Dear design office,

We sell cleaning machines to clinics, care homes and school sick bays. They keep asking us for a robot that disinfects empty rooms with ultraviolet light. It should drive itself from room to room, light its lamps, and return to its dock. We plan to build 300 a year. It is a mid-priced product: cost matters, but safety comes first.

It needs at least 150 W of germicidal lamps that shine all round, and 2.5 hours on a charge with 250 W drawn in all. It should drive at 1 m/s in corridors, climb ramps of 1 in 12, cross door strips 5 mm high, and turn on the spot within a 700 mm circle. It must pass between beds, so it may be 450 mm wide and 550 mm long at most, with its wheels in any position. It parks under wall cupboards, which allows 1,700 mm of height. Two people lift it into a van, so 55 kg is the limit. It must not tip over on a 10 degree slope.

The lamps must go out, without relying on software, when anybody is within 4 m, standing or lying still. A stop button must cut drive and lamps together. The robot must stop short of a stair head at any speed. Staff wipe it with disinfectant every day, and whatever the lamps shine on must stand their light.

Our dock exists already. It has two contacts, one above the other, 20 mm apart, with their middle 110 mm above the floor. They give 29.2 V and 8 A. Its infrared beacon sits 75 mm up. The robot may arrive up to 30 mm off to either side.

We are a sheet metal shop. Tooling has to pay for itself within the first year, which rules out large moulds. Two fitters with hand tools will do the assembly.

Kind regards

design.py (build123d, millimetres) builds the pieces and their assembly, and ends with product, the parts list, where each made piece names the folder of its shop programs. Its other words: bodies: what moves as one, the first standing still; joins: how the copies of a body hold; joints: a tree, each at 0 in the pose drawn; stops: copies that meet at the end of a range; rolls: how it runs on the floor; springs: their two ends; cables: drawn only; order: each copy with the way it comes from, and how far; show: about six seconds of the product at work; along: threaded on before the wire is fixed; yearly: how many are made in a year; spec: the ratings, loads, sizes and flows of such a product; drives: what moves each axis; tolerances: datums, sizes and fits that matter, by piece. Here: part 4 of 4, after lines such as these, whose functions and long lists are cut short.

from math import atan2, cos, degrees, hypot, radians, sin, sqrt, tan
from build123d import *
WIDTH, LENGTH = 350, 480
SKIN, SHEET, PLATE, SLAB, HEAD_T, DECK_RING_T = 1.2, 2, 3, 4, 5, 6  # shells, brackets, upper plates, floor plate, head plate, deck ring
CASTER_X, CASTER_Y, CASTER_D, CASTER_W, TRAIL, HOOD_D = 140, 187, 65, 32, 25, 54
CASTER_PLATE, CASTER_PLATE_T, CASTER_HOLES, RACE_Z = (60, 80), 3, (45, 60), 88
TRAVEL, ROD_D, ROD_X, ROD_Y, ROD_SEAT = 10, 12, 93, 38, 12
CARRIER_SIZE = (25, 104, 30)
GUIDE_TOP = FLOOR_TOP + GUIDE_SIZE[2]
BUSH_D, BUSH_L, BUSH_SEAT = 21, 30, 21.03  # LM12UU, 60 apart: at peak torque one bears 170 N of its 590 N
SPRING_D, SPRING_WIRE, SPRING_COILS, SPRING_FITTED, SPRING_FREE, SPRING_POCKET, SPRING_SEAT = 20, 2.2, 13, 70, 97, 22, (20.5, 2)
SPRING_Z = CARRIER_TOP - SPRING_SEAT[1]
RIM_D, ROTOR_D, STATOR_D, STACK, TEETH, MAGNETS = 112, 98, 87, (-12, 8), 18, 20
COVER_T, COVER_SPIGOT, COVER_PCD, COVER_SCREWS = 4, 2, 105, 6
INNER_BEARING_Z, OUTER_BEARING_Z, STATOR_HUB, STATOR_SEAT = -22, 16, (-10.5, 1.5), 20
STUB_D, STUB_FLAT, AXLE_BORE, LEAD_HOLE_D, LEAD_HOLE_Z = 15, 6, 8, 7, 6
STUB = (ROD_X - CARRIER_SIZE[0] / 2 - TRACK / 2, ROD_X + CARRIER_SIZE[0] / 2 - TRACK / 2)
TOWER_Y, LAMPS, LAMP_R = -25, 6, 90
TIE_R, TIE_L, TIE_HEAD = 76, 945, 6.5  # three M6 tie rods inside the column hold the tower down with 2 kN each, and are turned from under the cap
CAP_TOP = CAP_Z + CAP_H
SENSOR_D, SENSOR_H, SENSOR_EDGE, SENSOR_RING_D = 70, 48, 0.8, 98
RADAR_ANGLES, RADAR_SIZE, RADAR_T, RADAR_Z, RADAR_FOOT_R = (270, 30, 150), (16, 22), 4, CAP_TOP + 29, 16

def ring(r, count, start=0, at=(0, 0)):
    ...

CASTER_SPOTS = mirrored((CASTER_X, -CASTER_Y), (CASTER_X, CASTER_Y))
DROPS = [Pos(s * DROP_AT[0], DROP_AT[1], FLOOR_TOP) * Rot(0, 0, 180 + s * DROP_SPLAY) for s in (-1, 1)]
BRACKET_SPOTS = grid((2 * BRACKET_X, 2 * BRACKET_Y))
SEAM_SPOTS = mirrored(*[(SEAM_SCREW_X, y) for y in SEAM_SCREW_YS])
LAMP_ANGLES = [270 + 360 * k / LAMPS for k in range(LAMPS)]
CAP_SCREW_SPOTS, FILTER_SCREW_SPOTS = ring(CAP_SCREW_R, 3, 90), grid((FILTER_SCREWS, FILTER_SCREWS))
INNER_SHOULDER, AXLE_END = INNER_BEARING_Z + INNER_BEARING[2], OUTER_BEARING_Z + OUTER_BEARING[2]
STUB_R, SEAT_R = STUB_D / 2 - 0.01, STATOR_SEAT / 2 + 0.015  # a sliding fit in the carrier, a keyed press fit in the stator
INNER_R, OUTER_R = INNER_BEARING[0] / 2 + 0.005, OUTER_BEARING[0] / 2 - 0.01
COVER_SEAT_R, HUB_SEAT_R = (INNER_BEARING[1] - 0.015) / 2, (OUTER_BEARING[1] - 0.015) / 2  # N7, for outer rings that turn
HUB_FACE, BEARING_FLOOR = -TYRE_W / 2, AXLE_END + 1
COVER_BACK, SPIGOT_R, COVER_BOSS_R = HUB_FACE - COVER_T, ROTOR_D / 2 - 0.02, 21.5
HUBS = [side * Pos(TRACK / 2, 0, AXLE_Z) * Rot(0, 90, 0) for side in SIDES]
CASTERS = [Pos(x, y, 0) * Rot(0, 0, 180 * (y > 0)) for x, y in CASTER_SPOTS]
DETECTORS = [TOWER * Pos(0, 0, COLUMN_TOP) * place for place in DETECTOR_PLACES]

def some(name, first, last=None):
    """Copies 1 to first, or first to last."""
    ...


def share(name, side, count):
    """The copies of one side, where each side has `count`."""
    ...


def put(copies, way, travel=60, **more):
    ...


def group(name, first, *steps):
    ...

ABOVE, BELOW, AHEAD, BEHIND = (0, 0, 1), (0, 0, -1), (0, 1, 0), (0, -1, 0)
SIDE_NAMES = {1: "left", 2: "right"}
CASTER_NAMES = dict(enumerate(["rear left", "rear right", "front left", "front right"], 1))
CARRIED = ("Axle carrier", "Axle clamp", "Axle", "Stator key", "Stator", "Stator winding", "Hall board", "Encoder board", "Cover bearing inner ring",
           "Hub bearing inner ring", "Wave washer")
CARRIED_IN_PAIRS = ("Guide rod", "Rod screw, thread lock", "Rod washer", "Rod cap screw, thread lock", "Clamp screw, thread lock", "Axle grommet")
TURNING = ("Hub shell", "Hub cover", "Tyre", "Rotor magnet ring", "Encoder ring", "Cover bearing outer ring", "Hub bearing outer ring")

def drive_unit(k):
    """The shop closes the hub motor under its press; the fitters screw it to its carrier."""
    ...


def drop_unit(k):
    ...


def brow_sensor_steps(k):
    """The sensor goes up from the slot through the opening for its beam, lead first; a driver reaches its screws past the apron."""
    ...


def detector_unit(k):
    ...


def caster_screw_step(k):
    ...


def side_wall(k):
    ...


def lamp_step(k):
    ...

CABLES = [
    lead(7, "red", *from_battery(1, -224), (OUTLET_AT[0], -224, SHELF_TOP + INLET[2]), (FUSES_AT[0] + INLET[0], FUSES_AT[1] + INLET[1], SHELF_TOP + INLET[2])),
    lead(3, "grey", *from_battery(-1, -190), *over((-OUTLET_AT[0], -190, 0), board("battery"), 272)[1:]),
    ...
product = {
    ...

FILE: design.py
    "bodies": {
        "frame": ["Floor plate-1"],
        **{f"{side} carrier": [*[f"{name}-{k}" for name in CARRIED], *[c for name in CARRIED_IN_PAIRS for c in share(name, k, 2)], *share("Stop washer", k + 2, 2)]
           for k, side in SIDE_NAMES.items()},
        **{f"{side} wheel": [*[f"{name}-{k}" for name in TURNING], *share("Hub cover screw, thread lock", k, COVER_SCREWS)] for k, side in SIDE_NAMES.items()},
        **{f"{corner} fork": [f"Caster fork-{k}"] for k, corner in CASTER_NAMES.items()},
        **{f"{corner} roller": [f"Caster wheel-{k}"] for k, corner in CASTER_NAMES.items()},
    },
    "joins": [
        # The shells are TIG welded at their edges; brackets, hatch frame and stop cup are spot welded to them.
        *[[side, other, "weld"] for side in ("Left panel-1", "Right panel-1") for other in ("Rear panel-1", "Apron-1", "Brow-1", "Slot floor-1")],
        ["Slot floor-1", "Apron-1", "weld"], ["Slot wall-1", "Slot floor-1", "weld"], ["Slot wall-1", "Brow-1", "weld"],
        *[[f"Shell bracket-{k}", "Right panel-1" if x > 0 else "Left panel-1", "weld"] for k, (x, _) in enumerate(BRACKET_SPOTS, 1)],
        *[[c, "Upper shell-1", "weld"] for c in some("Shell end", 2)], *[[c, "Brow-1", "weld"] for c in some("Brow bracket", 2)],
        ["Hatch frame-1", "Rear panel-1", "weld"], ["Stop cup-1", "Rear panel-1", "weld"], ["Cap ring-1", "Cap-1", "weld"],
        *[[c, sheet, "weld"] for name, count, sheet in (("Rear stud", 4, "Rear panel-1"), ("Block stud", 2, "Rear panel-1"), ("Hatch stud", 2, "Hatch-1"),
                                                        ("Deck stud", 4, "Upper shell-1")) for c in some(name, count)],
        *[[f"Clinch nut-{k}", "Right panel-1" if x > 0 else "Left panel-1", "press"] for k, (x, _) in enumerate(SEAM_SPOTS, 1)],
        *[[f"Bracket nut-{k}", f"Shell bracket-{k}", "press"] for k in range(1, 5)],
        *[[c, sheet, "press"] for name, count, sheet in (("Caster nut", 16, "Floor plate-1"), ("Shelf nut", 18, "Shelf-1"), ("Standoff", 6, "Shelf-1"), ("Top nut", 16, "Top plate-1"),
                                                         ("Pedestal nut", 6, "Top plate-1"), ("Tower nut", 3, "Pedestal-1"), ("Hatch frame nut", 4, "Hatch frame-1"))
          for c in some(name, count)],
        *[[c, "Floor plate-1", "press"] for c in some("Dowel", 8)],
        # The ball bushings are bonded while the rods stand in them, so that they lie in line.
        *[[f"Ball bushing-{k + 4 * row}", f"Guide block-{(k + 1) // 2}", "glue"] for k in range(1, 5) for row in (0, 1)],
        *[[f"Stop washer-{k + 4 * row}", f"{seat}-{(k + 1) // 2}", "glue"] for k in range(1, 5) for row, seat in enumerate(("Guide block", "Axle carrier"))],
        *[[f"Axle grommet-{k}", f"Axle-{(k + 1) // 2}", "press"] for k in range(1, 5)],
        *[[f"{a}-{k}", f"{b}-{k}", how] for k in SIDE_NAMES for a, b, how in (
            ("Stator", "Axle", "press"), ("Stator key", "Axle", "press"), ("Cover bearing inner ring", "Axle", "press"),
            ("Cover bearing outer ring", "Hub cover", "press"), ("Hub bearing outer ring", "Hub shell", "press"), ("Encoder board", "Axle", "glue"),
            ("Hub bearing inner ring", "Axle", "glue"), ("Encoder ring", "Hub shell", "glue"), ("Rotor magnet ring", "Hub shell", "glue"), ("Tyre", "Hub shell", "glue"),
            ("Cable clip", "Guide block", "glue"))],
        ["Battery pad-1", "Battery guard-1", "glue"], ["Deck gasket-1", "Upper shell-1", "glue"],
        *[[c, "Radar bracket-1", "glue"] for c in some("Person radar", 3)],
        *[[f"Lamp cap-{k + end * LAMPS}", f"UV lamp-{k}", "glue"] for k in range(1, LAMPS + 1) for end in (0, 1)],  # cemented by the lamp's maker
        # Reflectors and windows are bonded with elastic silicone; it also seals the screen's rim to the deck.
        *[[c, "Column-1", "glue"] for c in some("Reflector", LAMPS)], ["Front window-1", "Apron-1", "glue"], ["Sensor window-1", "Sensor housing-1", "glue"],
        ["Antenna-1", "Sensor housing-1", "glue"], ["Deck screen-1", "Upper shell-1", "glue"],
    ],
    "joints": [
        *[{"name": f"{side} suspension", "type": "slide", "on": "frame", "moves": f"{side} carrier", "at": [(2 * k - 3) * ROD_X, 0, GUIDE_TOP - BUSH_L], "axis": [0, 0, 1],
           "range": [-TRAVEL, TRAVEL]} for k, side in SIDE_NAMES.items()],
        *[{"name": f"{side} wheel", "type": "hinge", "on": f"{side} carrier", "moves": f"{side} wheel", "at": list(HUBS[k - 1].position), "axis": [-1, 0, 0]}
          for k, side in SIDE_NAMES.items()],
        *[{"name": f"{corner} swivel", "type": "hinge", "on": "frame", "moves": f"{corner} fork", "at": [*CASTER_SPOTS[k - 1], RACE_Z], "axis": [0, 0, 1]}
          for k, corner in CASTER_NAMES.items()],
        *[{"name": f"{corner} roll", "type": "hinge", "on": f"{corner} fork", "moves": f"{corner} roller",
           "at": list((CASTERS[k - 1] * Pos(0, TRAIL, CASTER_D / 2)).position), "axis": [-1, 0, 0]} for k, corner in CASTER_NAMES.items()],
    ],
    "stops": [stop for k, side in SIDE_NAMES.items() for stop in (
        {"joint": f"{side} suspension", "at": TRAVEL, "between": [f"Stop washer-{2 * k + 4}", "Floor plate-1"]},
        {"joint": f"{side} suspension", "at": -TRAVEL, "between": [f"Rod washer-{2 * k}", f"Stop washer-{2 * k}"]})],
    "springs": [{"copy": f"Spring-{k}", "from": ["frame", [(2 * k - 3) * ROD_X, 0, SPRING_Z + SPRING_FITTED]], "to": [f"{side} carrier", [(2 * k - 3) * ROD_X, 0, SPRING_Z]]}
                for k, side in SIDE_NAMES.items()],
    "drives": [{"joint": f"{side} wheel", "by": [f"Stator-{k}", f"Rotor magnet ring-{k}"], "rated": 3.5, "peak": 7, "speed": 820, "brake": False}
               for k, side in SIDE_NAMES.items()],
    "rolls": {"along": [0, 1, 0], "wheels": [*[[f"{side} wheel", f"Tyre-{k}"] for k, side in SIDE_NAMES.items()],
                                             *[[f"{corner} roll", f"Caster wheel-{k}"] for k, corner in CASTER_NAMES.items()]]},
    "tolerances": {  # the seats of bearings, stator, rotor, axle and rods
        "Axle": {"general": "ISO 2768-mK", "datums": [[0, INNER_R, INNER_BEARING_Z + 5], [0, INNER_R + 1, INNER_SHOULDER]],
                 "features": [{"at": [0, r, z + 4], "size": "js6", "ra": 0.8}
                              for r, z in ((STUB_R, STUB[0]), (INNER_R, INNER_BEARING_Z), (SEAT_R, STATOR_HUB[0]), (OUTER_R, OUTER_BEARING_Z))]},
        "Hub shell": {"general": "ISO 2768-mK", "datums": [[0, RIM_D / 2 - 1, HUB_FACE], [0, ROTOR_D / 2, HUB_FACE + 2]],
                      "features": [{"at": [0, ROTOR_D / 2, HUB_FACE + 2], "size": "H7", "ra": 1.6},
                                   {"at": [0, HUB_SEAT_R, OUTER_BEARING_Z + 4], "size": "JS7", "position": 0.04, "ra": 1.6}]},
        "Hub cover": {"general": "ISO 2768-mK", "datums": [[0, RIM_D / 2 - 1, HUB_FACE], [0, SPIGOT_R, HUB_FACE + 1]],
                      "features": [{"at": [0, SPIGOT_R, HUB_FACE + 1], "size": "js7", "ra": 1.6},
                                   {"at": [0, COVER_SEAT_R, INNER_BEARING_Z + 4], "size": "JS7", "position": 0.04, "ra": 1.6}]},
        "Axle carrier": {"general": "ISO 2768-mK", "datums": [[0, ROD_Y / 2, CARRIER_SIZE[2] / 2], [0, -ROD_Y, CARRIER_SIZE[2] / 2 - 5]],
                         "features": [{"at": [0, 0, STUB_D / 2], "size": "H7", "ra": 1.6},
                                      *[{"at": [0, s * ROD_Y, CARRIER_SIZE[2] / 2 - 5], "size": "H7", "position": 0.04, "ra": 1.6} for s in (-1, 1)]]},
        "Guide block": {"general": "ISO 2768-mK", "datums": [[0, ROD_Y / 2, 0], [0, -ROD_Y, BUSH_L / 2]],
                        "features": [{"at": [0, s * ROD_Y, BUSH_L / 2], "size": "H7", "position": 0.04, "ra": 1.6} for s in (-1, 1)]},
    },
    "cables": CABLES,
    "order": [
        {"put": ["Floor plate-1"]}, put([*some("Caster nut", 16), *some("Dowel", 8)], ABOVE, 20),
        put(some("Post", 4), ABOVE), put(some("Post screw, thread lock", 4), BELOW, 30),
        *[step for k in SIDE_NAMES for step in (
            group(f"guide {k}", f"Guide block-{k}", put(share("Ball bushing", k, 2), BELOW, 40), put(share("Ball bushing", k + 2, 2), ABOVE, 40),
                  put(share("Stop washer", k, 2), ABOVE, 20), put(f"Cable clip-{k}", (3 - 2 * k, 0, 0), 20)),
            put(f"@guide {k}", ABOVE))],
        put(some("Guide block screw, thread lock", 8), BELOW, 30),
        *[step for k in SIDE_NAMES for step in (drive_unit(k), put(f"@drive unit {k}", BELOW, 160))],
        put(some("Rod washer", 4), ABOVE, 20), put(some("Rod cap screw, thread lock", 4), ABOVE, 20),
        put(some("Wheel guard", 2), BELOW, 110), put(some("Wheel guard screw, thread lock", 8), BELOW, 20),
        put(some("Wheel arch", 2), ABOVE, 110), put(some("Wheel arch screw, thread lock", 4), ABOVE, 20),
        put("Freewheel switch-1", ABOVE), put("Button nut-3", BELOW, 20),
        *[put([f"Caster plate-{k}", f"Caster fork-{k}", f"Caster wheel-{k}"], BELOW) for k in CASTER_NAMES], *[caster_screw_step(k) for k in range(1, 17)],
        *[step for k in range(1, len(DROPS) + 1) for step in (drop_unit(k), put(f"@drop unit {k}", ABOVE, 30))], put(some("Drop bracket screw, thread lock", 4), ABOVE, 20),
        put("Depth camera-1", ABOVE), put(some("Depth camera screw, thread lock", 2), BELOW, 20),
        group("guard", "Battery guard-1", put("Battery pad-1", BELOW, 130)), put("@guard", ABOVE, 230), put(some("Battery guard screw, thread lock", 4), ABOVE, 20),
        put(some("Slot nut", 4), ABOVE, 100),

        group("shelf", "Shelf-1", put([*some("Standoff", 6), *some("Shelf nut", 18)], BELOW, 20), put(some("Shelf grommet", 2), ABOVE, 20)), put("@shelf", ABOVE, 120),
        *[put(f"Shelf screw, thread lock-{k}", way, 20) for k, way in enumerate([(1, 0, 0), (-1, 0, 0), BEHIND, BEHIND], 1)],
        put("Controller board-1", ABOVE, 100), put(some("Board screw, thread lock", 6), ABOVE, 20),
        put(["Fuse block-1", "Drive contactor-1", "Lamp relay-1", "Interlock relay-1", *some("Braking relay", 2), "Charge diode-1", "Servo drive-1"], ABOVE, 110),
        put(some("Shelf unit screw, thread lock", 18), ABOVE, 20),
        group("rear wall", "Rear panel-1", put([*some("Rear stud", 4), *some("Block stud", 2)], AHEAD, 20),
              group("hatch frame", "Hatch frame-1", put(some("Hatch frame nut", 4), AHEAD, 20)), put("@hatch frame", AHEAD), put("Stop cup-1", AHEAD)),
        side_wall(1), side_wall(2), group("brow", "Brow-1", put(some("Brow bracket", 2), BEHIND, 200)),
        group("lower shell", "Slot floor-1", put("Slot wall-1", ABOVE), put("Apron-1", AHEAD, 80), put("@brow", AHEAD, 220),
              put("@left wall", (-1, 0, 0)), put("@right wall", (1, 0, 0)), put("@rear wall", BEHIND),
              *brow_sensor_steps(1), *brow_sensor_steps(2), put("Front window-1", BEHIND, 20), put("Battery gauge-1", AHEAD, 30),
              *[put([f"Dock receiver-{k}", f"Dock receiver lens-{k}"], BEHIND) for k in SIDE_NAMES], put(some("Receiver nut", 2), AHEAD, 40),
              group("contacts", "Contact block-1", put(some("Charging strip", 2), BEHIND, 20), put([*some("Strip screw, thread lock", 4), *some("Cable lug", 2)], AHEAD, 20),
                    put(some("Terminal screw, thread lock", 2), AHEAD, 20)),
              put("@contacts", AHEAD, 30), put(some("Rear nut", 6), AHEAD, 20),
              put(["Emergency stop switch-1", "Emergency stop button-1"], BEHIND), put(["Power switch-1", "Charge socket-1"], BEHIND),
              put([*some("Button nut", 2), "Socket nut-1"], AHEAD, 40)),
        put("@lower shell", ABOVE, 300), put(some("Shell screw, thread lock", 4), BELOW, 20),
        group("scanner", "Lidar bracket-1", put("Lidar-1", ABOVE), put(some("Lidar screw, nylon patch", 4), BELOW, 20)), put("@scanner", BELOW, 140),
        put(some("Lidar bracket screw, thread lock", 4), BELOW, 20),
        group("top deck", "Top plate-1", put([*some("Top nut", 16), *some("Pedestal nut", 6)], BELOW, 20), put(some("Top grommet", 3), ABOVE, 20),
              put([*some("Ballast", 3), "Computer-1", "Converter-1", "Fan-1"], ABOVE), put("Fan guard-1", ABOVE, 20),
              put([*some("Top unit screw, thread lock", 12), *some("Fan screw, nylon patch", 4)], ABOVE, 40)),
        put("@top deck", ABOVE), put(some("Post screw, thread lock", 5, 8), ABOVE, 30),
        group("pedestal", "Pedestal-1", put(some("Tower nut", 3), BELOW, 20),
              put([*some("Ballast connector", 3), "USB connector-1", "Detector connector-1", "Coaxial connector-1"], ABOVE, 30),
              put([*some("Large connector nut", 3), *some("Connector nut", 3)], BELOW, 30)),
        put("@pedestal", ABOVE), put(some("Pedestal screw, thread lock", 6), ABOVE, 20),
        group("upper shell", "Upper shell-1", put("Shell end-1", BEHIND), put("Shell end-2", AHEAD),
              put(some("Deck stud", 4), BELOW, 130), put(["Deck screen-1", "Deck gasket-1"], BELOW, 140), put(some("Deck nut", 4), BELOW, 20)),
        put("@upper shell", ABOVE, 140), put(some("Seam screw, thread lock", 6), ABOVE, 130),
        # The tower is built and wired on the bench, plugged in, and set through the deck; it comes off the same way.
        # The tie rods hang in it by their bonded dome nuts, and are screwed home once it stands.
        group("tower", "Column-1", *[put(copies, (*ring(1, 1, a)[0], 0)) for k, a in enumerate(LAMP_ANGLES, 1) for copies in (f"Reflector-{k}", share("Lamp grommet", k, 2))],
              group("foot", "Deck ring-1", put(some("Lamp holder", LAMPS), ABOVE, 20), put(share("Holder screw, thread lock", 1, 2 * LAMPS), ABOVE, 20)),
              put("@foot", BELOW), put(some("Column screw, thread lock", LAMPS), BELOW, 30),
              group("head", "Head plate-1", put(some("Upper lamp holder", LAMPS), BELOW, 30), put(share("Holder screw, thread lock", 2, 2 * LAMPS), BELOW, 20),
                    put([*some("Head grommet", 4), "Camera connector-1", "Radar connector-1", "Antenna connector-1"], ABOVE, 30), put([*some("Head nut", 2), "Antenna nut-1"], BELOW, 30),
                    *[step for k in range(1, len(DETECTORS) + 1) for step in (detector_unit(k), put(f"@detector {k}", BELOW, 30))],
                    put(some("Detector bracket screw, thread lock", 6), ABOVE, 20),
                    put(["Filter frame-1", "Filter mat-1"], ABOVE, 30), put(some("Filter screw, nylon patch", 4), ABOVE, 20)),
              put("@head", ABOVE), put(share("Column screw, thread lock", 2, LAMPS), ABOVE, 30),
              put(some("Tie rod, thread lock", 3), ABOVE, TIE_L), put(some("Tie rod nut, thread lock", 3), ABOVE, 20)),
        put("@tower", ABOVE),
        *[lamp_step(k) for k in range(1, LAMPS + 1)],  # each slides in from outside and locks with a quarter turn
        group("cap", "Cap-1", put("Cap ring-1", BELOW),
              group("radars", "Radar bracket-1", *[put(f"Person radar-{k}", (*ring(1, 1, a)[0], 0), 20) for k, a in enumerate(RADAR_ANGLES, 1)]), put("@radars", ABOVE),
              put("Navigation camera-1", ABOVE), put(some("Navigation camera screw, thread lock", 2), BELOW, 20),
              put(["Emergency stop switch-2", "Emergency stop button-2"], ABOVE), put("Button nut-4", BELOW, 40),
              group("turret", "Sensor housing-1", put("Antenna-1", BELOW), put("Sensor window-1", ABOVE, 20)),
              put("Sensor ring-1", ABOVE), put("@turret", ABOVE), put(some("Sensor screw, nylon patch", 3), BELOW, 20)),
        put("@cap", ABOVE),  # its three plugs are mated on the head plate first; it comes off the same way, for filter and tie rods
        *[{"put": [f"Cap screw, thread lock-{k}"], "path": [[0, 0, -50], [x, y, 0]]} for k, (x, y) in enumerate(CAP_SCREW_SPOTS, 1)],
        # With the robot on a stand, the battery comes on its pan from below. Its plugs are mated behind the hatch, and pulled there before it is changed.
        group("battery", "Belly pan-1", put("Battery-1", ABOVE, 80)), put("@battery", BELOW, 230), put(some("Pan screw, thread lock", 8), BELOW, 20),
        group("hatch", "Hatch-1", put(some("Hatch stud", 2), AHEAD, 20), put("Speaker-1", AHEAD, 30), put(some("Hatch nut", 2), AHEAD, 20)),
        put("@hatch", BEHIND, 40), put(some("Hatch screw, thread lock", 4), BEHIND, 20),
    ],
    "show": [
        {"move": {"rear left swivel": 180, "rear right swivel": -180}, "seconds": 0.6},
        {"move": {"roll": 350}, "seconds": 1.2},
        {"light": True, "seconds": 0.8},
        {"move": {"roll": 600}, "seconds": 1},
        {"move": {"left suspension": 8, "right suspension": 8}, "seconds": 0.3},
        {"move": {"left suspension": 0, "right suspension": 0, "rear left swivel": 0, "rear right swivel": 0, "front left swivel": 180, "front right swivel": -180},
         "seconds": 0.5},
        {"light": False, "move": {"roll": 0}, "seconds": 2},
    ],
    "spec": {"size": [WIDTH, LENGTH, CAP_TOP + SHEET + SENSOR_H], "grams": 45000, "volts": 25.6, "watts": 250, "run_hours": 2.5},
}
